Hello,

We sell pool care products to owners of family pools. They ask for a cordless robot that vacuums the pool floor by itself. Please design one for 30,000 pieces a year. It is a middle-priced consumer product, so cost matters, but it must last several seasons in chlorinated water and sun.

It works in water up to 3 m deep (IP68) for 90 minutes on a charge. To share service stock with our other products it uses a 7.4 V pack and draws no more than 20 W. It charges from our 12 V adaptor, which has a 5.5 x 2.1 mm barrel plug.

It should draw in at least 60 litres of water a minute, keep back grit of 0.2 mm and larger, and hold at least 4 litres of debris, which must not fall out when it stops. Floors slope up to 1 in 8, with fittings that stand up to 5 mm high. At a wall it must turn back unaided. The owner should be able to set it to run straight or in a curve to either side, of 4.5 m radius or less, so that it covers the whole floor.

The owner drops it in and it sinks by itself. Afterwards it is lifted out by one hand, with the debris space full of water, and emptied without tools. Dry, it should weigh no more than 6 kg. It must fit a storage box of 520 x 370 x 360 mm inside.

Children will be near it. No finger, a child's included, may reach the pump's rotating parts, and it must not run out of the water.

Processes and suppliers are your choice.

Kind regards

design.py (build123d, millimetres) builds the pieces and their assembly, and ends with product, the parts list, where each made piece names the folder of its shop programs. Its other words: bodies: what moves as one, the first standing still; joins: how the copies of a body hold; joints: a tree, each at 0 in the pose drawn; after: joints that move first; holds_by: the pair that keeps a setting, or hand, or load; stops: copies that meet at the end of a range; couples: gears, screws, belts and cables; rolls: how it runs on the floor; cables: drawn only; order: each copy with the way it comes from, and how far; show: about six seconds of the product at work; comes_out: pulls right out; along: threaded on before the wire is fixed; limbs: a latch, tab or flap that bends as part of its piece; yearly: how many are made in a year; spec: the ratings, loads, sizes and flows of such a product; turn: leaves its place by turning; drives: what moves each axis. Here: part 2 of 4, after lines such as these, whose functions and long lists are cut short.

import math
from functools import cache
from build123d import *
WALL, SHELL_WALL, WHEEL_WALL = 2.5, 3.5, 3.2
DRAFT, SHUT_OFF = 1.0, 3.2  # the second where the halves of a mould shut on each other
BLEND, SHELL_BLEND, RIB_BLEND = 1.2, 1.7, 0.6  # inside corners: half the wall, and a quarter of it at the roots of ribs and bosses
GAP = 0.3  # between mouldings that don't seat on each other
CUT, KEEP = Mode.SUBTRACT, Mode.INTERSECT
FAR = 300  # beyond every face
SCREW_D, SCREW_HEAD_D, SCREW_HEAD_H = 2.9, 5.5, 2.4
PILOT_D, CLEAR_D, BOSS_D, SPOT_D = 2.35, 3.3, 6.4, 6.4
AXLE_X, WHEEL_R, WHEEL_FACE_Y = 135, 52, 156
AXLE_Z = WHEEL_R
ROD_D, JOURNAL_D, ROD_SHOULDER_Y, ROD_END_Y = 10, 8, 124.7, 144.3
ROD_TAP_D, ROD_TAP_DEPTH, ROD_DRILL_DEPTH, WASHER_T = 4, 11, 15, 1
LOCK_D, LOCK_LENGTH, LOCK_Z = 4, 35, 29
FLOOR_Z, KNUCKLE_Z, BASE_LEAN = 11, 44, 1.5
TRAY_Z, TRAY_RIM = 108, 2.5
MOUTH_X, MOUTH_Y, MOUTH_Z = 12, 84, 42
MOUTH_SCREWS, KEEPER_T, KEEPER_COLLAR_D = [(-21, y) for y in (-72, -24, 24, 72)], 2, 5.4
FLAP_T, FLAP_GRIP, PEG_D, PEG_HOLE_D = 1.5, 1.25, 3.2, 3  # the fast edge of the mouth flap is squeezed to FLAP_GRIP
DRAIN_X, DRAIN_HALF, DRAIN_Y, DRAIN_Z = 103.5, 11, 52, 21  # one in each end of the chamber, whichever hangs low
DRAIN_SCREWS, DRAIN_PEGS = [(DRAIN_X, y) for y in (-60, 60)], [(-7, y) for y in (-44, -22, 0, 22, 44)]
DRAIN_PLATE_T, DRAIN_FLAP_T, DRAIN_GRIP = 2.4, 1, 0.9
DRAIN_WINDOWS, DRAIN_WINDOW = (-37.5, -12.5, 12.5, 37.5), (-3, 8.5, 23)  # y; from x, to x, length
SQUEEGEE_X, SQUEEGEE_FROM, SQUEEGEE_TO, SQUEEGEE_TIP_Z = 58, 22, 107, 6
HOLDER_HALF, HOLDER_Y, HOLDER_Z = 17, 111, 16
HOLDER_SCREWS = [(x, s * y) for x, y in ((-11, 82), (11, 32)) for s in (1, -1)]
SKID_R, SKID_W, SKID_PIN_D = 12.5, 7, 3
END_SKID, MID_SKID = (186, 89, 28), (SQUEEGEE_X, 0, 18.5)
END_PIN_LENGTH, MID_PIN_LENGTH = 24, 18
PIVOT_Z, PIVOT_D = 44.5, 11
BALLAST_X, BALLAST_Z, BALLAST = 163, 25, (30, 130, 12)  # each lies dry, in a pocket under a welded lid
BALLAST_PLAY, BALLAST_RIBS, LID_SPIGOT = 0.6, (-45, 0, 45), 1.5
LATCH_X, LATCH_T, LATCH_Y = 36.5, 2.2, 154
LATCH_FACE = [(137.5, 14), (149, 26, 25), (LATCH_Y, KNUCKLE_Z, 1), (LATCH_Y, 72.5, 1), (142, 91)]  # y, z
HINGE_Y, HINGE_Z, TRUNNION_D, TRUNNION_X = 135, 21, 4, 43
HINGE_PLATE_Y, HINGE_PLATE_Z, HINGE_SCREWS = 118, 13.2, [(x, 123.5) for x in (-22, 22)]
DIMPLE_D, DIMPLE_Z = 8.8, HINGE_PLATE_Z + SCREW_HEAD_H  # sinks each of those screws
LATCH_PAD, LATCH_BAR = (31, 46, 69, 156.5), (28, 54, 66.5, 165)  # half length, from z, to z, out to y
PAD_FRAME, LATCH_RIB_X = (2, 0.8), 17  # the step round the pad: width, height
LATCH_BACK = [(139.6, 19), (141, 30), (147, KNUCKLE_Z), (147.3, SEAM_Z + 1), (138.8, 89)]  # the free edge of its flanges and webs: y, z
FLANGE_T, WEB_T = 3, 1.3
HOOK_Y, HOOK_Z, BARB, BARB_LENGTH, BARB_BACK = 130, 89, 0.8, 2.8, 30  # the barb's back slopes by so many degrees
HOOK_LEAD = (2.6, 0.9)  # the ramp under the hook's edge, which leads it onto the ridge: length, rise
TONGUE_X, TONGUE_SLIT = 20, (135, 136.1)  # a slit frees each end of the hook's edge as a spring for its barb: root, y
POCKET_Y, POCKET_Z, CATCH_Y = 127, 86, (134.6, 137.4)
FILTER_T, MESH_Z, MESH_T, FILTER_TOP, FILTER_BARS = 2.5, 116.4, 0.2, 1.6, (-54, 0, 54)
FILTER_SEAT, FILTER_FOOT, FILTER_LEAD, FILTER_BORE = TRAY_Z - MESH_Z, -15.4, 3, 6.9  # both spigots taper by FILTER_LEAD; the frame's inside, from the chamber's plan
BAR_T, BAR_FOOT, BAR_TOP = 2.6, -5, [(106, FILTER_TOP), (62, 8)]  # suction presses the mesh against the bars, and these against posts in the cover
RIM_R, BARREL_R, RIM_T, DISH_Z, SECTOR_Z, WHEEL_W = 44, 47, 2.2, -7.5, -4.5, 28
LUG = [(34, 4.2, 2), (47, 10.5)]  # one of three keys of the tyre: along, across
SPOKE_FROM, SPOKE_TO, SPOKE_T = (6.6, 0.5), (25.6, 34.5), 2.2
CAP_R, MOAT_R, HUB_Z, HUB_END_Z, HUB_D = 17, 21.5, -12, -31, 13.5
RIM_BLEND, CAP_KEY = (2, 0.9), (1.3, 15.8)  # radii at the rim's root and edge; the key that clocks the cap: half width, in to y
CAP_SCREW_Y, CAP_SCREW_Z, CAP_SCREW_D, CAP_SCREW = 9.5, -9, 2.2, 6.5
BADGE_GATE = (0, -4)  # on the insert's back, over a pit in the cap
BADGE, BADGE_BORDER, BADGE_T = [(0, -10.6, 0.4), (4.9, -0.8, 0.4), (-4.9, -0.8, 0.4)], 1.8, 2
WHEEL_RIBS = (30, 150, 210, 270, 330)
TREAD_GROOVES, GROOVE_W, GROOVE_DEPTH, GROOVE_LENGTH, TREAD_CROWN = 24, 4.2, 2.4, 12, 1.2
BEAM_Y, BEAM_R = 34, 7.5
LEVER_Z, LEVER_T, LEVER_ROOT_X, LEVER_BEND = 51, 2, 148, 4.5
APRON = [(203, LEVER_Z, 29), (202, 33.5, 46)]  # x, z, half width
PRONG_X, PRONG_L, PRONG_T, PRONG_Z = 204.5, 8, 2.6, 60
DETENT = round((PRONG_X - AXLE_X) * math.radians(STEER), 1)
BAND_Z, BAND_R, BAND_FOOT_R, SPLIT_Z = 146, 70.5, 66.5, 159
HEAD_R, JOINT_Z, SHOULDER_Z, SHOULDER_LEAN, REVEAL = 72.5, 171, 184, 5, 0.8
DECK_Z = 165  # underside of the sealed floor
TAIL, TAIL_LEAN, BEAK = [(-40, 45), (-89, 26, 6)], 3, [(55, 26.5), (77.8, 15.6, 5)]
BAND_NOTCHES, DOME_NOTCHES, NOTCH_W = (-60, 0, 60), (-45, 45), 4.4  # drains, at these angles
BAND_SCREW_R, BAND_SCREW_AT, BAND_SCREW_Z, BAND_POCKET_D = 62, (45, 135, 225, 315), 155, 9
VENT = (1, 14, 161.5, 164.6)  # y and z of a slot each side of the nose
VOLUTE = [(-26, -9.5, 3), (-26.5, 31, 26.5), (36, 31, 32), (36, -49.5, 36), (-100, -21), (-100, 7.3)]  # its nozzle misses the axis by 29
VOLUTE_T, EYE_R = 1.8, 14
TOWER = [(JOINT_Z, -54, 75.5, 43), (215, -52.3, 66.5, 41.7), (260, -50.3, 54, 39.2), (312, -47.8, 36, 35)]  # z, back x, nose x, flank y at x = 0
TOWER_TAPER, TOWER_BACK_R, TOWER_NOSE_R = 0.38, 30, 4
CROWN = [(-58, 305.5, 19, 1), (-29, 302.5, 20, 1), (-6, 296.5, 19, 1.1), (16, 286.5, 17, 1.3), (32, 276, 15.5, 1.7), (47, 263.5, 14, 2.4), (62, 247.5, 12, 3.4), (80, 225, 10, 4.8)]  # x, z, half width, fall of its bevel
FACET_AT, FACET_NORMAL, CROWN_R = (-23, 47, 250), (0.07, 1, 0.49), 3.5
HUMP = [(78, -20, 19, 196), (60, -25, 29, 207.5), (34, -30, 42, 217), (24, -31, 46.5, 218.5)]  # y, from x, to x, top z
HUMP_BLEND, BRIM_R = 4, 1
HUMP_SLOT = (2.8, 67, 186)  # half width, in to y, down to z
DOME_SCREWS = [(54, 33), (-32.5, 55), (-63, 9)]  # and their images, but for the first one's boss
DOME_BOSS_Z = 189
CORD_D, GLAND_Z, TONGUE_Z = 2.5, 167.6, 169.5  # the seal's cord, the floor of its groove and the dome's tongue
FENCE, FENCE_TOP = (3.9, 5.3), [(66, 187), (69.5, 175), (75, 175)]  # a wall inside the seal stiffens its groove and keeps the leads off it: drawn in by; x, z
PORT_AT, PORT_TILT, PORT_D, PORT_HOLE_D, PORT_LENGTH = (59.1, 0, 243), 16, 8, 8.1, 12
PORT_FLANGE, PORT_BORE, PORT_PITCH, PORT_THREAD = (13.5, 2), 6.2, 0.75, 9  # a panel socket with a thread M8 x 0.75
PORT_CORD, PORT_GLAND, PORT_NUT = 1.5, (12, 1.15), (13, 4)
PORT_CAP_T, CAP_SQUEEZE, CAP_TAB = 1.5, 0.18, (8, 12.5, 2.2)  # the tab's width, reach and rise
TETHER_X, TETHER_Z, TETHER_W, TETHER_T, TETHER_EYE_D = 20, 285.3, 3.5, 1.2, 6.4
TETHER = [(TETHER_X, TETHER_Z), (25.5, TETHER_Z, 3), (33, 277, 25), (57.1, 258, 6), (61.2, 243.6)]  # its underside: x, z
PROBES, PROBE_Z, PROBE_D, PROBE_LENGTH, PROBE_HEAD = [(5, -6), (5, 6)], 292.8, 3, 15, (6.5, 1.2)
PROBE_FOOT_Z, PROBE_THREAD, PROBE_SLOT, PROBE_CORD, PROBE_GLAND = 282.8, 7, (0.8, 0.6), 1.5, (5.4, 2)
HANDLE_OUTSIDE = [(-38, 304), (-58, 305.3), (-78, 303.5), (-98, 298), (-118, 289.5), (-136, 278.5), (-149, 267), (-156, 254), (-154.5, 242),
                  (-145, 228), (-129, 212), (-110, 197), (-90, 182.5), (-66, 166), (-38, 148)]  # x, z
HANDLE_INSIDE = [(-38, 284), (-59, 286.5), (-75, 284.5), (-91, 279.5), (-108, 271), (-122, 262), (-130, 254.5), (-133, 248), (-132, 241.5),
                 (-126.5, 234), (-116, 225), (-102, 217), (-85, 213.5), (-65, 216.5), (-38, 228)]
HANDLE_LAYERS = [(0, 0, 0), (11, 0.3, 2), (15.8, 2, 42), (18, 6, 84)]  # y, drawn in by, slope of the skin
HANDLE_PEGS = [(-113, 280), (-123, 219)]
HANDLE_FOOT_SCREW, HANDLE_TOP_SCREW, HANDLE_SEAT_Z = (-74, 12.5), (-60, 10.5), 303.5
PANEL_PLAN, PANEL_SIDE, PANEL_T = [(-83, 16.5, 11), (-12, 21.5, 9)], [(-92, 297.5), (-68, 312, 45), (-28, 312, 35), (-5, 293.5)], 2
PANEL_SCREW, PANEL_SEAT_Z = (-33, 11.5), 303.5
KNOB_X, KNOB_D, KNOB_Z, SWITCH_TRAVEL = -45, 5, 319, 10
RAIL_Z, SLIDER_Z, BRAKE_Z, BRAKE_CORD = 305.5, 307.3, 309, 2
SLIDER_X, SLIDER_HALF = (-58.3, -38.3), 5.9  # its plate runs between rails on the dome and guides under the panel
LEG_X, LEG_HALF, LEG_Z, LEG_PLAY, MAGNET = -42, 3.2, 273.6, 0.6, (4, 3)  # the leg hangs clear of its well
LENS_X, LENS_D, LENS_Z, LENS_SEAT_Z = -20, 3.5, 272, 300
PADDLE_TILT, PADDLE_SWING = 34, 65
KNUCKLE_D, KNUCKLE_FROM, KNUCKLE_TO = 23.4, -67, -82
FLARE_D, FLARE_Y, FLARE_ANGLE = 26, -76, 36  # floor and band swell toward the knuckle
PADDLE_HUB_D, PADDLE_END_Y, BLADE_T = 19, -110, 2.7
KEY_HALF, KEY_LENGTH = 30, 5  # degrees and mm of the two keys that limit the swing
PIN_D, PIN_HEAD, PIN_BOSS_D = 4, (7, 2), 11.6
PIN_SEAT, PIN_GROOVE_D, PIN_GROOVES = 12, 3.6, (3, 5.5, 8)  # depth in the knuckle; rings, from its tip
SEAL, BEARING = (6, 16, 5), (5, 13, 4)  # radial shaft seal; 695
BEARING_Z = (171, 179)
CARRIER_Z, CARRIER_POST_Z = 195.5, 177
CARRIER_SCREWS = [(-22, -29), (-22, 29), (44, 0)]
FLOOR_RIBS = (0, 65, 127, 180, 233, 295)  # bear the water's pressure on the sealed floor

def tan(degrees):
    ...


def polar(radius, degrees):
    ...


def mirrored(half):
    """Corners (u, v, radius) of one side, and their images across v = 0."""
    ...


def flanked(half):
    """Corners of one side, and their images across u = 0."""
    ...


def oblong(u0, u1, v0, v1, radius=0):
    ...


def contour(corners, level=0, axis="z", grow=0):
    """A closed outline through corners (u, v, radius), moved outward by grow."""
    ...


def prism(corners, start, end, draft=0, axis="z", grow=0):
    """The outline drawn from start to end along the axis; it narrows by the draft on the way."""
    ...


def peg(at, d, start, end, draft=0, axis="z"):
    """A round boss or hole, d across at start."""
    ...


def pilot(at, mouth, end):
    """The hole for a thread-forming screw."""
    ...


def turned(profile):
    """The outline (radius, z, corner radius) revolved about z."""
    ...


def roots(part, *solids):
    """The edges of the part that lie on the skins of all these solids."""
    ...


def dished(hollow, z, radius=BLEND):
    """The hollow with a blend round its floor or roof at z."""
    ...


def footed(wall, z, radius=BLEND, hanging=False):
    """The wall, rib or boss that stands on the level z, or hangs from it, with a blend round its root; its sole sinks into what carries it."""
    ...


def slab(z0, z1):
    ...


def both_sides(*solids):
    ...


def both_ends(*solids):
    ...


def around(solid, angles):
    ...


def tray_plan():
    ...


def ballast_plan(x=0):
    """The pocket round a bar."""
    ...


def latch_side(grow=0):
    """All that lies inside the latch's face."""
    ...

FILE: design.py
def make_latch():
    z0, z1 = LATCH_FACE[0][1], LATCH_FACE[-1][1]
    (pad_x, pad_z0, pad_z1, pad_y), (bar_x, bar_z0, bar_z1, bar_y) = LATCH_PAD, LATCH_BAR
    pad, bar, hollow = oblong(-pad_x, pad_x, pad_z0, pad_z1, 4.5), *(oblong(-bar_x, bar_x, bar_z0, bar_z1, r) for r in (2.8, 4))
    cheek = [(HINGE_Y - 3, HINGE_Z + 2.8, 2), (HINGE_Y - 3, HINGE_Z - 2.8, 2), (140, 17.3), (145.5, 24.3), (141.5, 27)]
    heel, (ramp, rise) = CATCH_Y[0] - BARB / tan(BARB_BACK), HOOK_LEAD
    barb = [(HOOK_Y, HOOK_Z + rise), (heel - 0.6, HOOK_Z - BARB), (heel, HOOK_Z - BARB), (heel + (BARB + rise) / tan(BARB_BACK), HOOK_Z + rise)]
    slit = [(TONGUE_X, TONGUE_SLIT[0], 0.5), (LATCH_X + 1, TONGUE_SLIT[0] - 0.18), (LATCH_X + 1, TONGUE_SLIT[1] + 0.18), (TONGUE_X, TONGUE_SLIT[1], 0.5)]
    cores = [prism(pad, LATCH_Y - LATCH_T - 0.5, pad_y - LATCH_T, 12, axis="y", grow=-2), prism(hollow, LATCH_Y - 1, bar_y - 2.3, DRAFT, axis="y", grow=-2.3)]
    cores[1] = cores[1].fillet(LATCH_T / 2, cores[1].faces().sort_by(Axis.Y)[-1].edges())
    with BuildPart() as webs:
        add(latch_side(-LATCH_T / 2))
        add(cores)
        add(prism([*LATCH_BACK, (LATCH_BACK[-1][0], z1 - 1), (FAR, z1 - 1), (FAR, LATCH_BACK[0][1])], -LATCH_X, LATCH_X, axis="x"), mode=KEEP)
        spans = [*((x - WEB_T / 2, x + WEB_T / 2) for x in (-LATCH_RIB_X, 0, LATCH_RIB_X)), (LATCH_X - FLANGE_T, FAR), (-FAR, FLANGE_T - LATCH_X)]
        add(Compound([prism(oblong(*span, 0, FAR), LATCH_BACK[-1][0], bar_y, -0.55, axis="y") for span in spans]), mode=KEEP)
    with BuildPart() as latch:
        add(latch_side() - latch_side(-LATCH_T))
        add(prism(oblong(-LATCH_X, LATCH_X, POCKET_Y, FAR), z0, z1), mode=KEEP)
        # the pull bar on its stepped pad, cored from behind
        add(prism(pad, LATCH_Y - 0.5, LATCH_Y + PAD_FRAME[1], 12, axis="y", grow=PAD_FRAME[0]))
        add(prism(pad, LATCH_Y - 0.5, pad_y, 12, axis="y"))
        add(prism(bar, LATCH_Y, bar_y, DRAFT, axis="y"))
        fillet(latch.faces().sort_by(Axis.Y)[-1].edges(), 1)
        fillet(next(f for f in latch.faces().filter_by(Plane.XZ) if abs(f.center().Y - pad_y) < 0.01).inner_wires()[0].edges(), RIB_BLEND)
        add(cores, mode=CUT)
        # the hook, whose middle bears the load, and the webs behind the wall
        hook = prism([(HOOK_Y, HOOK_Z + rise), (HOOK_Y + ramp, HOOK_Z + 0.06), (142, HOOK_Z - 0.1), (142, z1), (HOOK_Y, z1 - 0.2)], -LATCH_X, LATCH_X, axis="x")
        add(hook)
        fillet(min(roots(latch.part, hook, latch_side(-LATCH_T)), key=lambda e: e.center().Z), LATCH_T / 2)
        wall = latch.part
        add(webs.part)
        fillet([e for e in roots(latch.part, wall, webs.part) if e.bounding_box().size.X < 0.4 and abs(e.center().X) < LATCH_X - 1], RIB_BLEND)
        add(both_ends(prism([(140, 17.5), (148.6, 22, 9), (149.5, 31), (146, 27)], LATCH_RIB_X - 0.8, LATCH_RIB_X + 0.8, axis="x")))
        add(both_ends(prism([(143.2, z1 - 2), (141.2, z1 + 1.6, 0.8), (137.8, z1 + 1.6, 1.2), (136.5, z1 - 0.5)], LATCH_X - 2, LATCH_X, axis="x")))
        # the hook's sprung ends, which have a barb each, and the trunnions
        add(both_ends(prism(barb, LATCH_X - BARB_LENGTH, LATCH_X, axis="x")))
        add(both_ends(prism(slit, HOOK_Z - 1, z1 + 1)), mode=CUT)
        add(both_ends(prism(cheek, LATCH_X, LATCH_X - FLANGE_T, DRAFT, axis="x"), peg((HINGE_Y, HINGE_Z), TRUNNION_D, LATCH_X - 1, TRUNNION_X, axis="x")))
    return latch.part


def lug_keys(start, end, draft, grow=0):
    return around(prism(mirrored(LUG), start, end, draft, grow=grow), (90, 210, 330))


def rim_form(start, end, draft, grow=0):
    """The wheel's rim as a solid, notched for the tyre's three keys."""
    return peg((0, 0), 2 * (RIM_R + grow), start, end, draft).cut(*lug_keys(start, end, -draft, -grow))


def spokes(start, end):
    (x0, y0), (x1, y1) = SPOKE_FROM, SPOKE_TO
    half = SPOKE_T / 2 * math.hypot(x1 - x0, y1 - y0) / (y1 - y0)
    return both_ends(prism([(x0 - half, y0), (x0 + half, y0), (x1 + half, y1), (x1 - half, y1)], end, start, -DRAFT))


def cap_key(grow=0):
    half, y = CAP_KEY
    return prism(oblong(-half, half, y, MOAT_R), HUB_Z - 1, 2, 0.55, grow=grow)


def make_wheel():
    back, sector = DISH_Z - WHEEL_WALL, flanked([SPOKE_FROM, SPOKE_TO, (SPOKE_TO[0], BARREL_R)])
    barrel, moat, floor = BARREL_R - WHEEL_WALL - 0.1, MOAT_R + WHEEL_WALL - 0.5, HUB_Z - WHEEL_WALL
    hollow = rim_form(DISH_Z - 0.5, 0, -DRAFT, -RIM_T - 0.2).solid()
    hollow = hollow.fillet(RIM_BLEND[0] + 0.5, [e for e in hollow.edges() if e.bounding_box().size.Z > 1 and math.hypot(e.center().X, e.center().Y) > RIM_R - 3])
    with BuildPart() as face:
        add(prism(sector, HUB_Z - 1, SECTOR_Z, DRAFT))
        add(spokes(HUB_Z - 1, 0))
        add(rim_form(HUB_Z - 1, 1, DRAFT, -0.6), mode=KEEP)
    with BuildPart() as wheel:
        add(turned([(0, HUB_Z), (MOAT_R - 0.4, HUB_Z), (MOAT_R, DISH_Z + 1, 0.8), (RIM_R - 8, DISH_Z), (BARREL_R, DISH_Z), (BARREL_R + 0.3, -WHEEL_W), (barrel + 0.6, -WHEEL_W),
                    (barrel, back, WHEEL_WALL / 2), (RIM_R - 8, back, 20), (moat + 0.4, back + 0.8, WHEEL_WALL / 2), (moat, floor, 1), (HUB_D / 2 + 0.3, floor, WHEEL_WALL / 2), (HUB_D / 2, HUB_END_Z), (0, HUB_END_Z)])
            .rotate(Axis.Z, WHEEL_RIBS[0]))
        add(rim_form(DISH_Z - 0.5, 0, DRAFT) - hollow)
        for radius, z in zip(RIM_BLEND, (DISH_Z, 0)):
            fillet([e for e in wheel.edges() if abs(e.center().Z - z) < 0.45 and hollow.shell().distance_to(e @ 0.5) < 0.01], radius)
        add(face.part - slab(HUB_Z - 2, back) + (face.part & peg((0, 0), 2 * MOAT_R + 1, HUB_Z - 0.5, back)))
        add(peg((0, 0), 2 * CAP_R + GAP, HUB_Z, 1, -DRAFT) - cap_key(), mode=CUT)
        # cored behind the raised sector, ribbed inside
        add((prism(sector, HUB_Z - 4, SECTOR_Z - WHEEL_WALL, DRAFT, grow=-1.5) & rim_form(HUB_Z - 4, 0, DRAFT, -WALL)) - peg((0, 0), 2 * (CAP_R + WALL), HUB_Z - 5, 0, -DRAFT), mode=CUT)
        web = prism([(6, HUB_Z - 1), (MOAT_R + 1, HUB_Z - 1), (MOAT_R + 1.5, back + 1), (BARREL_R - 1, back + 1), (BARREL_R - 1, 3 - WHEEL_W), (6, HUB_END_Z + 4)], -2, 2, axis="y")
        webs, disc = around((web & prism(oblong(0, 60, -1, 1), back + 2, HUB_END_Z, 0.6)).solid(), WHEEL_RIBS), wheel.part
        add(webs)
        fillet([e for rib in webs for e in roots(wheel.part, rib, disc) if not rib.faces().sort_by(Axis.Z)[0].distance_to(e @ 0.5) < 0.002], WHEEL_WALL / 4)
        add(peg((0, CAP_SCREW_Y), 5, CAP_SCREW_Z, HUB_Z - 1, -DRAFT))
        add([peg((0, 0), JOURNAL_D + 0.25, (HUB_Z + HUB_END_Z) / 2, end, -0.55) for end in (HUB_Z, HUB_END_Z)], mode=CUT)
        add(peg((0, CAP_SCREW_Y), 0.8 * CAP_SCREW_D, CAP_SCREW_Z, floor), mode=CUT)
        chamfer(wheel.faces().sort_by(Axis.Z)[0].inner_wires()[0].edges(), 0.5)
    return wheel.part


def make_tyre():
    middle, edge = -WHEEL_W / 2, WHEEL_R - TREAD_CROWN
    groove = oblong(WHEEL_R - GROOVE_DEPTH, WHEEL_R + 2, -GROOVE_W / 2, GROOVE_W / 2)
    with BuildPart() as tyre:
        add(turned([(0, 0), (edge, 0, 2.5), (WHEEL_R, middle + 4, 20), (WHEEL_R, middle - 4, 20), (edge, -WHEEL_W, 1.5), (BARREL_R + 0.3, -WHEEL_W), (BARREL_R, DISH_Z), (0, DISH_Z)]))
        add(rim_form(DISH_Z - 0.5, 0.5, DRAFT), mode=CUT)
        add(around(prism(mirrored([(LUG[0][0] + 2.2, 2.8, 1), (RIM_R + 2.5, 7.8, 0.5)]), 0.5, -0.8, 10), (90, 210, 330)), mode=CUT)
        angles = [360 * (k + 0.5) / TREAD_GROOVES for k in range(TREAD_GROOVES)]
        add(around(prism(groove, 1, -GROOVE_LENGTH, DRAFT), angles) + around(prism(groove, -WHEEL_W - 1, GROOVE_LENGTH - WHEEL_W, DRAFT), angles), mode=CUT)
    return tyre.part


def make_hub_cap():
    top, under = SECTOR_Z, SECTOR_Z - 2
    with BuildPart() as cap:
        add(spokes(top - 1, 0))
        add(peg((0, 0), 2 * CAP_R - 0.4, top - 1, 1, DRAFT), mode=KEEP)
        add(turned([(0, top), (CAP_R - 0.15, top, 0.6), (CAP_R, HUB_Z), (CAP_R - 1.6, HUB_Z), (CAP_R - 1.9, under), (0, under)]))
        add(prism(BADGE, 0, top - 1, -DRAFT, grow=BADGE_BORDER))
        add([prism(BADGE, -BADGE_T, 0), peg(BADGE_GATE, 2.4, -BADGE_T, -BADGE_T - 0.6)], mode=CUT)
        add(prism(BADGE, under - 0.1, -BADGE_T - 1.6, DRAFT), mode=CUT)
        add(peg((0, CAP_SCREW_Y), 6.8, CAP_SCREW_Z, under + 0.5))
        add(prism(oblong(-2.8, 2.8, CAP_KEY[1] - 1.6, CAP_R - 0.8), under + 0.5, HUB_Z, DRAFT))
        add(cap_key(0.15), mode=CUT)
        add([peg((0, CAP_SCREW_Y), 4.5, CAP_SCREW_Z + 1.5, 0), peg((0, CAP_SCREW_Y), CAP_SCREW_D + GAP, CAP_SCREW_Z, 0)], mode=CUT)
    return cap.part


def make_hub_insert():
    with BuildPart() as insert:
        add(prism(BADGE, -BADGE_T, 0, grow=-0.05))
    return insert.part


def make_axle():
    """Along z, with its middle at 0."""
    r, j = ROD_D / 2, JOURNAL_D / 2
    half = [(ROD_SHOULDER_Y - 0.4, r), (ROD_SHOULDER_Y, r - 0.4), (ROD_SHOULDER_Y, j), (ROD_END_Y - 0.5, j), (ROD_END_Y, j - 0.5), (ROD_END_Y, 0)]
    with BuildPart() as axle:
        add(turned([(radius, z) for z, radius in flanked(half)]))
        for s in (1, -1):
            add(peg((0, 0), ROD_TAP_D, s * ROD_END_Y, s * (ROD_END_Y - ROD_TAP_DEPTH)), mode=CUT)
            add(peg((0, 0), ROD_TAP_D - 0.7, s * ROD_END_Y, s * (ROD_END_Y - ROD_DRILL_DEPTH)), mode=CUT)
        add(peg((0, 0), LOCK_D, -ROD_D, ROD_D, axis="y"), mode=CUT)
    return axle.part


def apron_outline():
    (_, z0, top), (_, z1, foot) = APRON
    return flanked([(foot, z1 - AXLE_Z, 1), (top, z0 - AXLE_Z)])


def make_axle_beam():
    """The origin is the middle of the front axle. The lever is pressed down to shift its prongs from tooth to tooth."""
    front, under = APRON[0][0] - AXLE_X, LEVER_Z - AXLE_Z - 0.5
    tip = PRONG_X - AXLE_X + PRONG_L / 2
    plan = mirrored([(2, BEAM_Y - 3), (front, APRON[0][2], 1), (tip, APRON[0][2] - 2, 4)])
    with BuildPart() as beam:
        tube, lever = peg((0, 0), 2 * BEAM_R, -BEAM_Y, BEAM_Y, axis="y"), prism(plan, under, under + LEVER_T)
        add([tube, lever])
        fillet([e for e in roots(beam.part, tube, lever) if e.length > BEAM_Y], LEVER_T / 2)
        add([peg((0, 0), PIVOT_D - 1, 0, BEAM_R + 2.5, DRAFT), peg((0, 0), PIVOT_D - 1, 0, PIVOT_Z - AXLE_Z - 0.001, DRAFT)])
        apron = footed(prism(oblong(front - 3.6, front - 0.2, -60, 60), under, -20, 2.5), under, LEVER_T / 2, hanging=True)
        add(prism(apron_outline(), front - 6, front + 1, axis="x") & apron)
        for s in (1, -1):
            y = s * 1.5 * DETENT
            prong = prism(oblong(tip - PRONG_L, tip - 0.3, y - PRONG_T / 2, y + PRONG_T / 2, 0.8), under + 1, PRONG_Z - AXLE_Z, DRAFT)
            add(footed(prong, under + LEVER_T, RIB_BLEND) & prism(plan, under, FAR))
        add(both_sides(peg((0, 0), ROD_D + 0.1, 0, BEAM_Y, -0.5, axis="y")), mode=CUT)
        add(peg((0, 0), LOCK_D, -12, 12), mode=CUT)
    return beam.part


def make_ballast():
    with BuildPart() as ballast:
        Box(*BALLAST, align=(Align.CENTER, Align.CENTER, Align.MIN))
    return ballast.part


def make_ballast_lid():
    """Its face on the pocket's rim is z = 0."""
    with BuildPart() as lid:
        add(prism(ballast_plan(), 0, WALL, DRAFT, grow=WALL))
        add(prism(ballast_plan(), 0, -LID_SPIGOT, 10, grow=-0.15) - prism(ballast_plan(), 0, -LID_SPIGOT, -10, grow=-2))
    return lid.part


def make_skid_roller():
    half, bore = SKID_W / 2, SKID_PIN_D / 2 + 0.12
    side = [(bore, half), (bore + 1.9, half), (bore + 2.2, 1.2), (SKID_R - 2.4, 1.2), (SKID_R - 2.2, half - 0.2), (SKID_R - 0.1, half - 0.2, 1.2), (SKID_R, 0)]
    with BuildPart() as roller:
        add(turned(mirrored(side)))
    return roller.part


def make_squeegee():
    """Its head lies under z = 0."""
    half = (SQUEEGEE_TO - SQUEEGEE_FROM) / 2
    with BuildPart() as squeegee:
        add(prism(oblong(-3.5, 3.5, -half - 1.5, half + 1.5, 1), 0, -FLAP_T))
        add(prism(oblong(-1.2, 1.2, -half, half, 0.8), -FLAP_T, SQUEEGEE_TIP_Z - HOLDER_Z, 2))
    return squeegee.part


def make_squeegee_holder():
    """Its face against the base is z = 0."""
    reach, half = SKID_R + 0.5, SKID_W / 2 + 0.5
    with BuildPart() as holder:
        add(prism(oblong(-HOLDER_HALF, HOLDER_HALF, -HOLDER_Y, HOLDER_Y, 14), 0, -WALL))
        add(both_sides(prism(oblong(-1.3, 1.3, half + 0.7, MID_PIN_LENGTH / 2), 0, MID_SKID[2] - SKID_PIN_D / 2 - HOLDER_Z - 0.05)))
        add(both_sides(prism(oblong(-3.9, 3.9, SQUEEGEE_FROM - 1.9, SQUEEGEE_TO + 1.9, 1.2), 0, 0.3 - FLAP_T)), mode=CUT)
        add(both_sides(prism(oblong(-1.35, 1.35, SQUEEGEE_FROM - 0.2, SQUEEGEE_TO + 0.2, 0.8), 0, -WALL)), mode=CUT)
        add(prism(oblong(-reach, reach, -half, half, 1), 0, -WALL), mode=CUT)
        add([peg(p, CLEAR_D, 0, -WALL) for p in HOLDER_SCREWS], mode=CUT)
    return holder.part


def hinge_plate_plan():
    return oblong(-TRUNNION_X - 2, TRUNNION_X + 2, HINGE_PLATE_Y, HINGE_Y + 2.2, 2)


def make_hinge_plate():
    """Keeps a latch's trunnions in their slots."""
    post = oblong(LATCH_X + 2.2, TRUNNION_X, HINGE_Y - 1.8, HINGE_Y + 1.8, 0.5)
    with BuildPart() as plate:
        add(prism(hinge_plate_plan(), FLOOR_Z, HINGE_PLATE_Z))
        add(both_ends(prism(post, HINGE_PLATE_Z, HINGE_Z - TRUNNION_D / 2 - 0.25, DRAFT)))
        add([peg(p, DIMPLE_D, HINGE_PLATE_Z, DIMPLE_Z) for p in HINGE_SCREWS])
        add([hole for p in HINGE_SCREWS for hole in (peg(p, SPOT_D - 0.4, FLOOR_Z, FLOOR_Z + SCREW_HEAD_H), peg(p, CLEAR_D, FLOOR_Z, DIMPLE_Z))], mode=CUT)
    return plate.part


def mouth_flap_plan():
    return oblong(MOUTH_SCREWS[0][0] - 6, MOUTH_X + 4, -MOUTH_Y - 4, MOUTH_Y + 4, 4)


def make_mouth_flap():
    with BuildPart() as flap:
        add(prism(mouth_flap_plan(), 0, FLAP_T))
        add([peg(p, KEEPER_COLLAR_D + 0.2, 0, FLAP_T) for p in MOUTH_SCREWS], mode=CUT)
    return flap.part


def make_flap_keeper():
    """Clamps the mouth flap; its collars pass through the flap and take the screws' force."""
    top = FLAP_GRIP + KEEPER_T
    with BuildPart() as keeper:
        add(prism(oblong(MOUTH_SCREWS[0][0] - 5, -MOUTH_X - 1.3, -MOUTH_Y, MOUTH_Y, 3), FLAP_GRIP, top))
        add([peg(p, KEEPER_COLLAR_D, FLAP_GRIP, 0) for p in MOUTH_SCREWS])
        add([peg(p, CLEAR_D, 0, top) for p in MOUTH_SCREWS], mode=CUT)
    return keeper.part


def drain_flap_plan():
    return oblong(0.5 - DRAIN_HALF, DRAIN_HALF - 0.5, 0.5 - DRAIN_Y, DRAIN_Y - 0.5, 2)


def make_drain_flap():
    with BuildPart() as flap:
        add(prism(drain_flap_plan(), 0, DRAIN_FLAP_T))
        add([peg(p, PEG_HOLE_D, 0, DRAIN_FLAP_T) for p in DRAIN_PEGS], mode=CUT)
    return flap.part


def make_drain_mesh():
    x0, x1, length = DRAIN_WINDOW
    reach = DRAIN_WINDOWS[-1] + length / 2
    with BuildPart() as mesh:
        add(prism(oblong(x0, x1, -reach, reach, 1), -MESH_T / 2, MESH_T / 2, grow=2.5))
    return mesh.part


def make_drain_plate():
    """Moulded round the same mesh as the filter, which lies in z = 0; the flap's pegs are underneath."""
    (x0, x1, length), end, face, rib = DRAIN_WINDOW, DRAIN_SCREWS[1][1] + 4.5, DRAIN_PLATE_T / 2, DRAIN_PEGS[0][0] - 3
    with BuildPart() as plate:
        add(prism(oblong(-DRAIN_HALF - WALL, DRAIN_HALF + WALL, -end, end, 8), -face, face))
        add(prism(oblong(rib - 0.9, rib + 0.9, 5 - end, end - 5, 0.5), face, face + 6, DRAFT))
        add([peg(p, PEG_D, -face, -face - DRAIN_GRIP) for p in DRAIN_PEGS])
        add([prism(oblong(x0, x1, y - length / 2, y + length / 2, 1), -face, face) for y in DRAIN_WINDOWS], mode=CUT)
        add([peg((0, y), CLEAR_D, -face, face) for _, y in DRAIN_SCREWS], mode=CUT)
        add(make_drain_mesh(), mode=CUT)
    return plate.part


def make_filter_mesh():
    with BuildPart() as mesh:
        add(prism(tray_plan(), -MESH_T / 2, MESH_T / 2, grow=-FILTER_BORE - 0.4))
    return mesh.part


def make_filter_frame():
    """Clamped between the walls of base and cover, which its tapers lead home, and moulded round the mesh."""
    plan, inside, top, high = tray_plan(), -TRAY_RIM - 0.35, FILTER_SEAT + FILTER_T, BAR_TOP[-1][1] + 1
    side = prism(flanked([(FAR, FILTER_FOOT), (FAR, FILTER_TOP), *BAR_TOP]), -FAR, FAR, axis="y")
    with BuildPart() as bars:
        for y in FILTER_BARS:
            strip = oblong(-FAR, FAR, y - BAR_T / 2, y + BAR_T / 2)
            add(around(prism(strip, 0, BAR_FOOT, DRAFT) + (prism(strip, 0, high, DRAFT) & side), (0, 90)))
        add(prism(plan, FILTER_SEAT, high, grow=0.5 - FILTER_BORE), mode=KEEP)
    with BuildPart() as frame:
        add(prism(plan, FILTER_SEAT, top, grow=0.3))
        for face, end in ((FILTER_SEAT, FILTER_FOOT), (top, FILTER_TOP)):
            land = face + math.copysign(1.5, end - face)
            add([prism(plan, face, land, grow=inside), prism(plan, land, end, math.degrees(math.atan(FILTER_LEAD / abs(end - land))), grow=inside)])
        add([prism(plan, FILTER_FOOT, -FILTER_TOP, DRAFT, grow=-FILTER_BORE), prism(plan, FILTER_SEAT, high, grow=-FILTER_BORE - 4.4)], mode=CUT)
        add(bars.part)
        add(make_filter_mesh(), mode=CUT)
    return frame.part


def head_form(radius, start, end, draft, grow=0, beak=False):
    """One storey of the head: a drum, with a tail over the nozzle."""
    lobes = [prism(mirrored(lobe), start, end, draft, grow=grow + radius - HEAD_R) for lobe in ([TAIL, BEAK] if beak else [TAIL])]
    return peg((0, 0), 2 * (radius + grow), start, end, draft).fuse(*lobes)


def tower_plan(back, nose, flank):
    return mirrored([(nose, flank - TOWER_TAPER * nose, TOWER_NOSE_R), (back, flank - TOWER_TAPER * back, TOWER_BACK_R)])


def seal_plan():
    return tower_plan(*TOWER[0][1:])


def crown_section(x, z, half, bevel, fall, depth):
    sink, shift = depth * math.hypot(1, fall), depth * math.hypot(1, fall, bevel)
    half, z = half - (shift - sink) / bevel, z - sink
    return contour(flanked([(half, z), (half + 48, z - 48 * bevel), (half + 48, -40)]), x, "x")


@cache
def tower_form(depth=0):
    near = [(CROWN[max(k - 1, 0)], CROWN[min(k + 1, len(CROWN) - 1)]) for k in range(len(CROWN))]
    with BuildPart() as form:
        add(Solid.make_loft([contour(tower_plan(*plan), z, grow=-depth) for z, *plan in TOWER]))
        add(Solid.make_loft([crown_section(*row, (b[1] - a[1]) / (b[0] - a[0]), depth) for row, (a, b) in zip(CROWN, near)]), mode=KEEP)
        facet = Plane(FACET_AT, z_dir=FACET_NORMAL).offset(-depth)
        add(both_sides(Solid.make_cylinder(120, 60, facet)), mode=CUT)
        fillet([e for e in form.edges() if e.bounding_box().min.Z > CROWN[-1][1]], CROWN_R - depth)
        add(Solid.make_cylinder(PORT_NUT[0] * 0.7, 2, port_plane().offset(-depth)), mode=CUT)  # flat seats for the socket's seal and nut
    return form.part


def brim_side(depth):
    return head_form(HEAD_R, JOINT_Z - 2, 230, SHOULDER_LEAN, 0.2 - depth)


@cache
def shoulder_form(depth=0):
    """The dome's brim and its two humps."""
    def hoop(y, x0, x1, top):
        x0, x1, top = x0 + depth, x1 - depth, top - 1.1 * depth
        foot = SHOULDER_Z - 4 - depth
        a, b = Vector(x0, y, foot), Vector(x1, y, foot)
        return Wire([Edge.make_spline([a, Vector((x0 + x1) / 2, y, top), b], [(0.35, 0, 1), (0.35, 0, -1)]), Edge.make_line(b, a)])

    side = brim_side(depth)
    with BuildPart() as form:
        add(both_sides(Solid.make_loft([hoop(*row) for row in HUMP])))
        add(slab(JOINT_Z - bool(depth), SHOULDER_Z - depth))
        add(side, mode=KEEP)
        if not depth:
            fillet([e for e in form.edges() if abs(e.center().Z - SHOULDER_Z) < 0.01 and side.shell().distance_to(e @ 0.5) > 1 and e.bounding_box().size.Y > 5], HUMP_BLEND)
            fillet([e for e in form.edges() if e.bounding_box().min.Z > SHOULDER_Z - 0.01 and side.shell().distance_to(e @ 0.5) < 0.01], BRIM_R)
    return form.part


def hump_slots():
    half, y, z = HUMP_SLOT
    return both_sides(prism(oblong(-half, half, y, 90), z, 230, -3))


def port_plane():
    """z points out of the charging port."""
    return Plane(PORT_AT, x_dir=(0, 1, 0), z_dir=(polar(1, PORT_TILT)[0], 0, polar(1, PORT_TILT)[1]))


def switch_well(grow=0, back=0):
    """Brings the slider's magnet close to the reed."""
    half = LEG_HALF + LEG_PLAY
    return prism(oblong(LEG_X - half - back, LEG_X + half + SWITCH_TRAVEL, -half, half, 1), LEG_Z - LEG_PLAY - grow, 315, -0.55, grow=grow)


def radial(corners, angles, start=60, end=90):
    return around(prism(corners, start, end, axis="x"), angles)


def images(points):
    return [(x, s * y) for x, y in points for s in (1, -1)]

@cache
def moulded_dome():
    well, wall, ceiling = switch_well(1.6, back=5), prism(seal_plan(), JOINT_Z, 220, -0.6, grow=0.3), SHOULDER_Z - WALL
    probe_bosses = [peg(p, PROBE_D + 5, PROBE_FOOT_Z, 305, -DRAFT) for p in PROBES]
    with BuildPart() as fittings:
        add([peg(p, BOSS_D - 0.4, PANEL_SEAT_Z - 10.5, 312, -DRAFT) for p in images([PANEL_SCREW])])
        add(probe_bosses)
        add(peg((TETHER_X, 0), BOSS_D + 0.2, TETHER_Z - CAP_SCREW - 1, 305, -DRAFT))
        add(peg((LENS_X, 0), LENS_D + 3.2, LENS_SEAT_Z - 9, 312, -DRAFT))
    with BuildPart() as under_brim:
        add(shoulder_form(WALL) - wall)
        fillet([e for skin in (wall, brim_side(WALL)) for e in roots(under_brim.part, skin) if e.bounding_box().min.Z > ceiling - 0.01], BLEND)
        add([footed(peg(p, BOSS_D - 0.4, JOINT_Z, ceiling, -DRAFT), ceiling, RIB_BLEND, hanging=True) for p in images(DOME_SCREWS)], mode=CUT)
    with BuildPart() as room:
        add(tower_form(WALL) - well)
        fillet([e for e in roots(room.part, well, tower_form(WALL)) if e.center().X < LEG_X - LEG_HALF and e.center().Z < LENS_SEAT_Z - 5], 0.8)
        add(fittings.part, mode=CUT)
        fillet([e for boss in probe_bosses for e in roots(room.part, boss, tower_form(WALL))], RIB_BLEND)
    with BuildPart() as dome:
        add(shoulder_form())
        add(under_brim.part, mode=CUT)
        add(tower_form())
        fillet([e for e in roots(dome.part, tower_form()) if SHOULDER_Z - 0.01 < e.bounding_box().min.Z and e.bounding_box().max.Z < HUMP[-1][-1] and shoulder_form().shell().distance_to(e @ 0.5) < 0.01], BLEND)
        add(room.part, mode=CUT)
        pads = [*((p, BOSS_D + 1, PANEL_SEAT_Z, 3) for p in images([PANEL_SCREW])), *((p, PROBE_HEAD[0] + 0.8, PROBE_Z, 3) for p in PROBES),
                ((LENS_X, 0), LENS_D + 2.8, LENS_SEAT_Z, 3), ((TETHER_X, 0), TETHER_EYE_D, TETHER_Z, 3.6)]
        tongue = prism(seal_plan(), TONGUE_Z, JOINT_Z, grow=-0.15) - prism(seal_plan(), TONGUE_Z, JOINT_Z, grow=0.15 - WALL)
        rails = prism(oblong(TOWER[-1][1] + 0.2, SLIDER_X[1] + SWITCH_TRAVEL + 2, -SLIDER_HALF, SLIDER_HALF, 1), RAIL_Z, LENS_SEAT_Z + 0.8, -DRAFT)
        add([tongue, rails, *(peg(p, d, z, z - deep, -DRAFT) for p, d, z, deep in pads), *(peg(p, BOSS_D + 1, SHOULDER_Z - 1, DOME_BOSS_Z, 3) for p in images(DOME_SCREWS[:1]))])
        seats = [*((p, PROBE_HEAD[0] + 0.2, PROBE_Z) for p in PROBES), ((LENS_X, 0), LENS_D + 2.4, LENS_SEAT_Z), ((TETHER_X, 0), TETHER_EYE_D + 0.4, TETHER_Z)]
        add([*(peg(p, d, z, z + 5, -3) for p, d, z in seats), dished(switch_well(), LEG_Z - LEG_PLAY, RIB_BLEND), *hump_slots(),
             *radial(oblong(-NOTCH_W / 2, NOTCH_W / 2, JOINT_Z - 1, JOINT_Z + 2), DOME_NOTCHES, 69)], mode=CUT)
        ends = [DOME_BOSS_Z - 2, SHOULDER_Z - 2, SHOULDER_Z - 2]
        add([*(pilot(q, JOINT_Z, z) for p, z in zip(DOME_SCREWS, ends) for q in images([p])),
             *(pilot(p, PANEL_SEAT_Z, PANEL_SEAT_Z - 8.7) for p in images([PANEL_SCREW])),
             *(peg(p, CLEAR_D, SHOULDER_Z - 3, SHOULDER_Z) for p in images([HANDLE_FOOT_SCREW])),
             *(hole for p in PROBES for hole in (peg(p, PROBE_D + 0.1, PROBE_FOOT_Z, PROBE_Z), peg(p, PROBE_GLAND[0], PROBE_Z - PROBE_GLAND[1], PROBE_Z))),
             peg((LENS_X, 0), LENS_D + 0.08, LENS_SEAT_Z - 10, LENS_SEAT_Z), peg((TETHER_X, 0), 0.8 * CAP_SCREW_D, TETHER_Z, TETHER_Z - CAP_SCREW + 0.6)], mode=CUT)
    return dome.part


def make_dome():
    with BuildPart() as dome:
        add(moulded_dome())
        add(Solid.make_cylinder(PORT_HOLE_D / 2, 6, port_plane().offset(-4.5)), mode=CUT)
    return dome.part


@cache
def handle_form(depth=0):
    """The half of the handle on the side of +y; its hollow reaches past the split."""
    def rail(points, y, inset):
        points = [Vector(x, y, z) for x, z in points]
        ways = [(points[min(k + 1, len(points) - 1)] - points[max(k - 1, 0)]).normalized() for k in range(len(points))]
        run = [sum((b - a).length for a, b in zip(points[:k], points[1:])) for k in range(len(points))]
        return Edge.make_spline([p + Vector(-way.Z, 0, way.X) * inset for p, way in zip(points, ways)], parameters=run)

    def layer(y, inset, slope):
        across, down = polar(depth, slope)
        y = y - down if y else -depth / 5
        outer, inner = rail(HANDLE_OUTSIDE, y, inset + across), rail(HANDLE_INSIDE[::-1], y, inset + across)
        return Wire([outer, Edge.make_line(outer @ 1, inner @ 0), inner, Edge.make_line(inner @ 1, outer @ 0)])

    layers = [layer(*row) for row in HANDLE_LAYERS]
    return Solid.make_loft(layers[:2], ruled=True) + Solid.make_loft(layers[1:])


def beside_dome(grow=0):
    """The dome with the gap that the handle leaves it, turned about the handle's flank so that the mould can shut across its open ends."""
    tower = Solid.make_loft([contour(tower_plan(*plan), z, grow=GAP - 0.1 + grow) for z, *plan in TOWER])
    return footed(tower, SHOULDER_Z, BLEND - grow).rotate(Axis((TOWER[2][1], HANDLE_LAYERS[-1][0], 0), (0, 0, 1)), -SHUT_OFF)


def handle_holes():
    return [pilot(HANDLE_FOOT_SCREW, SHOULDER_Z - 1, SHOULDER_Z + 8), pilot(HANDLE_TOP_SCREW, HANDLE_SEAT_Z, HANDLE_SEAT_Z - 8.7),
            peg(HANDLE_TOP_SCREW, BOSS_D + 2.8, HANDLE_SEAT_Z, HANDLE_SEAT_Z + 4)]


@cache
def handle_half():
    (foot_x, foot_y), (top_x, top_y) = HANDLE_FOOT_SCREW, HANDLE_TOP_SCREW
    with BuildPart() as fittings:
        add(prism(oblong(foot_x - 2.6, foot_x + 2.6, SHOULDER_Z - 2, SHOULDER_Z + 9.5), foot_y - 2.8, 25, -0.6, axis="y"))
        add(prism(oblong(top_x - 2.6, top_x + 2.6, HANDLE_SEAT_Z - 10, 312), top_y - 2.8, 25, -0.6, axis="y"))
        add(prism(oblong(top_x - 6, top_x + 6, HANDLE_SEAT_Z - 2, 312), 4, 25, -0.6, axis="y"))
        add([peg(p, 5, 0, 25, -0.6, axis="y") for p in HANDLE_PEGS])
    with BuildPart() as half:
        add(handle_form())
        add(handle_form(WALL) - fittings.part, mode=CUT)
        add(prism(oblong(-FAR, -40, 0, 25), SHOULDER_Z, 330), mode=KEEP)
        add(beside_dome(), mode=CUT)
        add([*handle_holes(), *(peg(p, 2.6, -1, 14, 0.5, axis="y") for p in HANDLE_PEGS)], mode=CUT)
    return half.part


def make_handle_left():
    with BuildPart() as handle:
        add(handle_half())
    return handle.part


def make_handle_right():
    with BuildPart() as handle:
        add(handle_half())
        mirror(about=Plane.XZ, mode=Mode.REPLACE)
        add([peg(p, 2.4, -14, 3, axis="y") + peg(p, 3, -15, 0, axis="y") for p in HANDLE_PEGS])  # locate the halves for welding
    return handle.part


def under_ridge(lift):
    """All that lies under the line of handle and crown."""
    points = [Vector(x, -60, z + lift) for x, z in [*HANDLE_OUTSIDE[4:1:-1], *(row[:2] for row in CROWN[:4])]]
    corners = [points[-1], Vector(points[-1].X, -60, 250), Vector(points[0].X, -60, 250), points[0]]
    return Solid.extrude(Face(Wire([Edge.make_spline(points), *(Edge.make_line(a, b) for a, b in zip(corners, corners[1:]))])), (0, 120, 0))


def panel_form(depth=0):
    return prism(mirrored(PANEL_PLAN), 295, 320, 10, grow=-depth) & prism([*PANEL_SIDE, (PANEL_SIDE[-1][0], 290), (PANEL_SIDE[0][0], 290)], -40, 40, axis="y", grow=-depth)


def make_switch_panel():
    screws = images([PANEL_SCREW, HANDLE_TOP_SCREW])
    r, (back, front) = KNOB_D / 2 - 0.05, (SLIDER_X[0], SLIDER_X[1] + SWITCH_TRAVEL)
    slot = oblong(KNOB_X - r, KNOB_X + SWITCH_TRAVEL + r, -r - 0.25, r + 0.25, r)
    guides = prism(oblong(back, front, -SLIDER_HALF - 1.5, SLIDER_HALF + 1.5), RAIL_Z + 0.6, 316, -DRAFT).cut(
        *(prism(oblong(-FAR, 0, -half, half), z, RAIL_Z, -DRAFT) for half, z in ((SLIDER_HALF + 0.2, SLIDER_Z + 0.2), (r + BRAKE_CORD + 0.3, BRAKE_Z))))
    with BuildPart() as panel:
        add(panel_form())
        fillet([e for e in panel.edges() if e.bounding_box().min.Z > 296], 2)
        add(under_ridge(0.4), mode=CUT)
        add(panel_form(PANEL_T), mode=CUT)
        posts = [peg(p, BOSS_D + 2.2, PANEL_SEAT_Z, 316, -DRAFT) for p in screws]
        add([rib & panel_form(0.8) for rib in (*posts, guides)])
        add([prism(slot, SLIDER_Z, 320, -DRAFT), peg((LENS_X, 0), LENS_D + 0.6, LENS_SEAT_Z, 320), peg((LENS_X, 0), LENS_D + 2.6, LENS_SEAT_Z, LENS_SEAT_Z + 1.4)], mode=CUT)
        add([*(peg(p, SPOT_D - 0.4, PANEL_SEAT_Z + 1.6, 320, -0.6) for p in screws), *(peg(p, CLEAR_D, PANEL_SEAT_Z, 310) for p in screws)], mode=CUT)
    return panel.part


def make_slider():
    leg = oblong(LEG_X - LEG_HALF, LEG_X + LEG_HALF, -LEG_HALF, LEG_HALF, 1.2)
    with BuildPart() as slider:
        add(peg((KNOB_X, 0), KNOB_D, SLIDER_Z, KNOB_Z, 3))
        fillet(slider.faces().sort_by(Axis.Z)[-1].edges(), 1)
        add(prism(oblong(*SLIDER_X, -SLIDER_HALF, SLIDER_HALF, 1), RAIL_Z, SLIDER_Z))
        add(prism(leg, LEG_Z, RAIL_Z, -0.55))
        add([peg((LEG_X, 0), MAGNET[0] + 0.06, LEG_Z, LEG_Z + MAGNET[1] + 0.2), peg((LEG_X, 0), MAGNET[0] - 0.4, LEG_Z, RAIL_Z - 0.5, 0.55)], mode=CUT)
    return slider.part


def make_lamp_lens():
    """A light pipe, bonded in the dome."""
    r = LENS_D / 2
    with BuildPart() as lens:
        add(turned([(0, LENS_Z), (r - 0.5, LENS_Z), (r, LENS_SEAT_Z - 9), (r, LENS_SEAT_Z), (r + 1.1, LENS_SEAT_Z), (r + 1.1, LENS_SEAT_Z + 1.2),
                    (r, LENS_SEAT_Z + 1.2), (r - 0.1, LENS_SEAT_Z + 6.5, 0.8), (0, LENS_SEAT_Z + 6.5)]))
    return lens.part


def probe_profile(thread_d=PROBE_D):
    """Radius and z; the origin is under its head."""
    (head, high), r, tip, run_out = PROBE_HEAD, PROBE_D / 2, thread_d / 2, PROBE_THREAD - PROBE_LENGTH
    step = [(tip, run_out), (r, run_out + 0.4)] if tip < r else []
    return [(0, -PROBE_LENGTH), (tip - 0.3, -PROBE_LENGTH), (tip, 0.3 - PROBE_LENGTH), *step, (r, 0), (head / 2, 0), (head / 2, high - 0.5), (head / 2 - 0.5, high), (0, high)]


def make_water_probe():
    """Its O-ring seals on the plain shank, and the slot holds it while the nut is tightened."""
    (wide, deep), high = PROBE_SLOT, PROBE_HEAD[1]
    with BuildPart() as probe:
        add(turned(probe_profile()))
        add(prism(oblong(-5, 5, -wide / 2, wide / 2), high - deep, high), mode=CUT)
    return probe.part


def under_tether(grow=0, half=TETHER_W / 2):
    """All that lies under the strap of the port cap, in the cap's own frame."""
    (x0, _), (x1, z1) = TETHER[0], TETHER[-1]
    return port_plane().location.inverse() * prism([(x0 - 10, TETHER_Z), *TETHER[1:], (x0 - 10, z1 - 20)], -half, half, axis="y", grow=grow)


def under_tab(lift=0):
    """All that lies under the cap and its raised tab."""
    (_, reach, rise), face = CAP_TAB, PORT_FLANGE[1] + lift
    return prism([(PORT_D, face), (-PORT_FLANGE[0] / 2, face, 3), (-reach, face + rise), (-FAR, face + rise), (-FAR, -FAR), (PORT_D, -FAR)], -FAR, FAR, axis="x")


def make_port_cap():
    """z points out of the port. The bead on its plug seals the socket, and its strap is screwed to the crown."""
    (wide, under), (tab, reach, _), r, to_cap = PORT_FLANGE, CAP_TAB, PORT_BORE / 2, port_plane().location.inverse()
    with BuildPart() as strap:
        add(under_tether(TETHER_T) - under_tether())
        add(to_cap * prism(oblong(TETHER_X, FAR, -FAR, FAR), PORT_AT[2] + 5, FAR), mode=KEEP)
        add(to_cap * peg((TETHER_X, 0), TETHER_EYE_D, TETHER_Z, TETHER_Z + TETHER_T))
        add(to_cap * peg((TETHER_X, 0), CAP_SCREW_D + 0.1, TETHER_Z, TETHER_Z + TETHER_T), mode=CUT)
    with BuildPart() as cap:
        add(peg((0, 0), wide, under, under + PORT_CAP_T, 10))
        add((under_tab(PORT_CAP_T) - under_tab()) & prism(oblong(-tab / 2, tab / 2, -reach, 0, 2.5), 0, 10))
        add(strap.part)
        add(turned([(0, under), (r - 0.1, under), (r - 0.1, under - 2), (r + CAP_SQUEEZE, under - 2.8), (r + CAP_SQUEEZE, under - 3.4), (r - 0.4, under - 5), (0, under - 5)]))
        add(peg((0, 0), 3.2, under - 5, under, DRAFT), mode=CUT)
    return cap.part


def sector(inner, outer, start, end):
    return [polar(inner, start), polar(outer, start), polar(outer, (start + end) / 2), polar(outer, end), polar(inner, end)]


def knuckle_hollow():
    """The groove in which the paddle's keys swing between ribs, and the seat of the side pin."""
    starts = [a + turn for a in (KEY_HALF - PADDLE_TILT, -KEY_HALF - PADDLE_TILT - PADDLE_SWING - 16) for turn in (0, 180)]
    ribs = [prism(sector(3, 12, a, a + 16), KNUCKLE_TO - 1, KNUCKLE_FROM, -0.5, axis="y").translate((0, 0, SPLIT_Z)) for a in starts]
    groove = peg((0, SPLIT_Z), PADDLE_HUB_D + 0.8, KNUCKLE_TO, KNUCKLE_FROM - 5.5, DRAFT, axis="y").cut(peg((0, SPLIT_Z), PIN_BOSS_D, KNUCKLE_TO, KNUCKLE_FROM, -DRAFT, axis="y"), *ribs)
    return [*groove.solids(), peg((0, SPLIT_Z), PIN_D - 0.09, KNUCKLE_TO, KNUCKLE_TO + PIN_SEAT, axis="y")]


def knuckle_flare(z0, z1, depth=0):
    return peg((0, SPLIT_Z), FLARE_D - 2 * depth, FLARE_Y, KNUCKLE_FROM + 6, -FLARE_ANGLE, axis="y") & slab(z0, z1)


def vent_slots():
    y0, y1, z0, z1 = VENT
    return both_sides(prism(oblong(y0, y1, z0, z1, 0.6), 72, 82, -DRAFT, axis="x"))


def nose_notch():
    """Drains the wet side of the seal's groove."""
    return prism(oblong(TOWER[0][2], BEAK[1][0] + 2, -NOTCH_W / 2, NOTCH_W / 2), TONGUE_Z - 0.3, JOINT_Z + 1, -DRAFT)


def make_sealed_floor():
    top, plan = DECK_Z + WALL, seal_plan()
    (_, seal_d, seal_h), (_, race_d, race_h) = SEAL, BEARING
    low, high = BEARING_Z
    with BuildPart() as floor:
        add([head_form(HEAD_R, JOINT_Z, SPLIT_Z, 3, beak=True), knuckle_flare(SPLIT_Z, JOINT_Z - REVEAL)])
        add(dished(head_form(HEAD_R, SPLIT_Z, DECK_Z, DRAFT, -2.9, beak=True), DECK_Z), mode=CUT)
        add(slab(JOINT_Z - REVEAL, JOINT_Z) - head_form(HEAD_R, JOINT_Z - REVEAL, JOINT_Z, 0, -REVEAL, beak=True), mode=CUT)
        # the seal's groove between two ribs, bosses, and the pedestal of the bearings
        ribs = prism(plan, JOINT_Z, top - 1, -DRAFT, grow=2.2) - prism(plan, JOINT_Z, top - 1, DRAFT, grow=-WALL - 2.2)
        bosses = [peg(p, SPOT_D + 3, JOINT_Z, top - 1, -DRAFT) for p in images(DOME_SCREWS)]
        x, y = DOME_SCREWS[0]
        ties = both_sides(prism(oblong(x - 1.2, x + 1.2, y - 10, y), JOINT_Z, top - 1, -DRAFT))
        add(head_form(HEAD_R, JOINT_Z, top, DRAFT, -2.4).cut(ribs, *bosses, *ties), mode=CUT)
        fence_z = FENCE_TOP[0][1]
        yard = [(x, y, max(radius, FENCE[1] + 2)) for x, y, radius in plan]
        fence = prism(plan, fence_z, top - 1, -0.6, grow=-FENCE[0]) - dished(prism(yard, fence_z, top, 0.6, grow=-FENCE[1]), top)
        add(fence & prism([(-FAR, DECK_Z), (-FAR, fence_z), *FENCE_TOP, (FENCE_TOP[-1][0], DECK_Z)], -FAR, FAR, axis="y"))
        add(prism(plan, GLAND_Z, JOINT_Z, -DRAFT, grow=0.4) - prism(plan, GLAND_Z, JOINT_Z, DRAFT, grow=-WALL - 0.4), mode=CUT)
        add(turned([(0, top - 1), (seal_d / 2 + 2.4, top - 1), (seal_d / 2 + 2.3, low + 1.5), (race_d / 2 + 2.6, low + 3), (race_d / 2 + 2.4, high + race_h), (0, high + race_h)]))
        web = prism([(8, top - 1), (80, top - 1), (80, JOINT_Z - GAP), (40, JOINT_Z - GAP), (8, high)], -2, 2, axis="y") & prism(oblong(0, 90, -0.9, 0.9), top - 2, high + 1, 0.6)
        add([rib & prism(plan, DECK_Z, FAR, grow=-WALL - 1.5) for rib in around(footed(web.solid(), top, RIB_BLEND), FLOOR_RIBS)])
        add([footed(peg(p, BOSS_D - 0.4, CARRIER_POST_Z, top, -DRAFT), top, RIB_BLEND) for p in CARRIER_SCREWS])
        add([footed(peg(polar(BAND_SCREW_R, a), BOSS_D - 0.4, BAND_SCREW_Z + WALL, DECK_Z, -DRAFT), DECK_Z, RIB_BLEND, hanging=True) for a in BAND_SCREW_AT])
        add(peg((0, SPLIT_Z), KNUCKLE_D, KNUCKLE_FROM - 2, KNUCKLE_TO, DRAFT, axis="y") & prism(oblong(-20, 20, -100, KNUCKLE_FROM - 2.3), JOINT_Z, BAND_Z, DRAFT))
        add(prism(oblong(-4.4, 4.4, KNUCKLE_FROM - 4, KNUCKLE_FROM - 0.6), DECK_Z + 1, SPLIT_Z - 4.3, DRAFT))
        add([*knuckle_hollow(), *vent_slots(), nose_notch()], mode=CUT)
        add(turned([(0, DECK_Z), (seal_d / 2 + 0.5, DECK_Z), (seal_d / 2 - 0.03, DECK_Z + 0.5), (seal_d / 2 - 0.08, DECK_Z + seal_h), (race_d / 2 + 0.4, DECK_Z + seal_h), (race_d / 2 - 0.02, DECK_Z + seal_h + 0.4),
                    (race_d / 2 - 0.02, low + race_h), (race_d / 2 - 1.1, low + race_h), (race_d / 2 - 1, high), (race_d / 2 - 0.02, high), (race_d / 2 - 0.02, high + race_h - 0.4),
                    (race_d / 2 + 0.4, high + race_h), (0, high + race_h)]), mode=CUT)
        add([*(peg(p, SPOT_D, DECK_Z, top) for p in images(DOME_SCREWS)), *(peg(p, CLEAR_D, top, JOINT_Z) for p in images(DOME_SCREWS))], mode=CUT)
        add([*(pilot(p, CARRIER_POST_Z, top) for p in CARRIER_SCREWS), *(pilot(polar(BAND_SCREW_R, a), BAND_SCREW_Z, DECK_Z + 0.3) for a in BAND_SCREW_AT)], mode=CUT)
        add(prism(VOLUTE, SPLIT_Z - 1, DECK_Z, DRAFT, grow=VOLUTE_T + 0.4) & prism(oblong(-FAR, -60, -FAR, FAR), 0, FAR), mode=CUT)
    return floor.part


def make_main_seal():
    """A round cord, moulded to the shape of its groove, whose nose is too sharp for an O-ring."""
    path = contour(seal_plan(), 0, grow=-WALL / 2)
    with BuildPart() as seal:
        with BuildSketch(Plane(path @ 0, z_dir=path % 0)):
            Circle(CORD_D / 2)
        sweep(path=path)
    return seal.part


def band_skin(depth=0):
    flare = math.degrees(math.atan((BAND_R - BAND_FOOT_R) / (SPLIT_Z - BAND_Z)))
    return peg((0, 0), 2 * (BAND_R - depth), SPLIT_Z, BAND_Z + depth, flare)


def band_form(depth=0):
    """The band as a solid, depth under its skin; its room, one wall deep, has blends round the floor."""
    half, floor, room = BAND_POCKET_D / 2, BAND_Z + depth, depth == WALL
    lobes = [band_skin(depth), prism(mirrored(TAIL), SPLIT_Z, floor, TAIL_LEAN, grow=-1 - depth)]
    plan = [(BAND_SCREW_R - half, -half, half - 0.7), (80, -half), (80, half), (BAND_SCREW_R - half, half, half - 0.7)]
    pocket = prism(plan, BAND_Z - 1, BAND_SCREW_Z + depth, 4, grow=0.4 + 0.8 * depth)
    with BuildPart() as form:
        add([dished(lobe, floor) for lobe in lobes] if room else lobes)
        add(around(footed(pocket, floor) if room else pocket, BAND_SCREW_AT), mode=CUT)
    return form.part


def band_arch(width, top):
    """A round-headed opening in the band, on +x."""
    return prism(flanked([(width / 2 + 0.4, BAND_Z - 1), (width / 2 - 0.1, top, width / 2 - 0.5)]), BAND_SCREW_R, 80, axis="x")


def band_drains():
    start = BAND_FOOT_R - 3
    leaning = prism([(start, BAND_Z - 2), (start + 10 * tan(SHUT_OFF), BAND_Z + 8), (FAR, BAND_Z + 8), (FAR, BAND_Z - 2)], -NOTCH_W, NOTCH_W, axis="y")
    return around((band_arch(NOTCH_W, BAND_Z + 6) & leaning).solid(), BAND_NOTCHES)


def nozzle_end():
    """All that lies inside the plane of the band's tail, in which the nozzle ends; above the band it leans in."""
    x = TAIL[1][0] + 1
    return prism([(x + (SPLIT_Z - BAND_Z) * tan(TAIL_LEAN), BAND_Z), (x, SPLIT_Z), (x + 10 * tan(DRAFT), SPLIT_Z + 10), (FAR, SPLIT_Z + 10), (FAR, BAND_Z)], -FAR, FAR, axis="y")


def volute_room():
    return dished(prism(VOLUTE, DECK_Z + 1, BAND_Z + WALL, 0.6), BAND_Z + WALL)
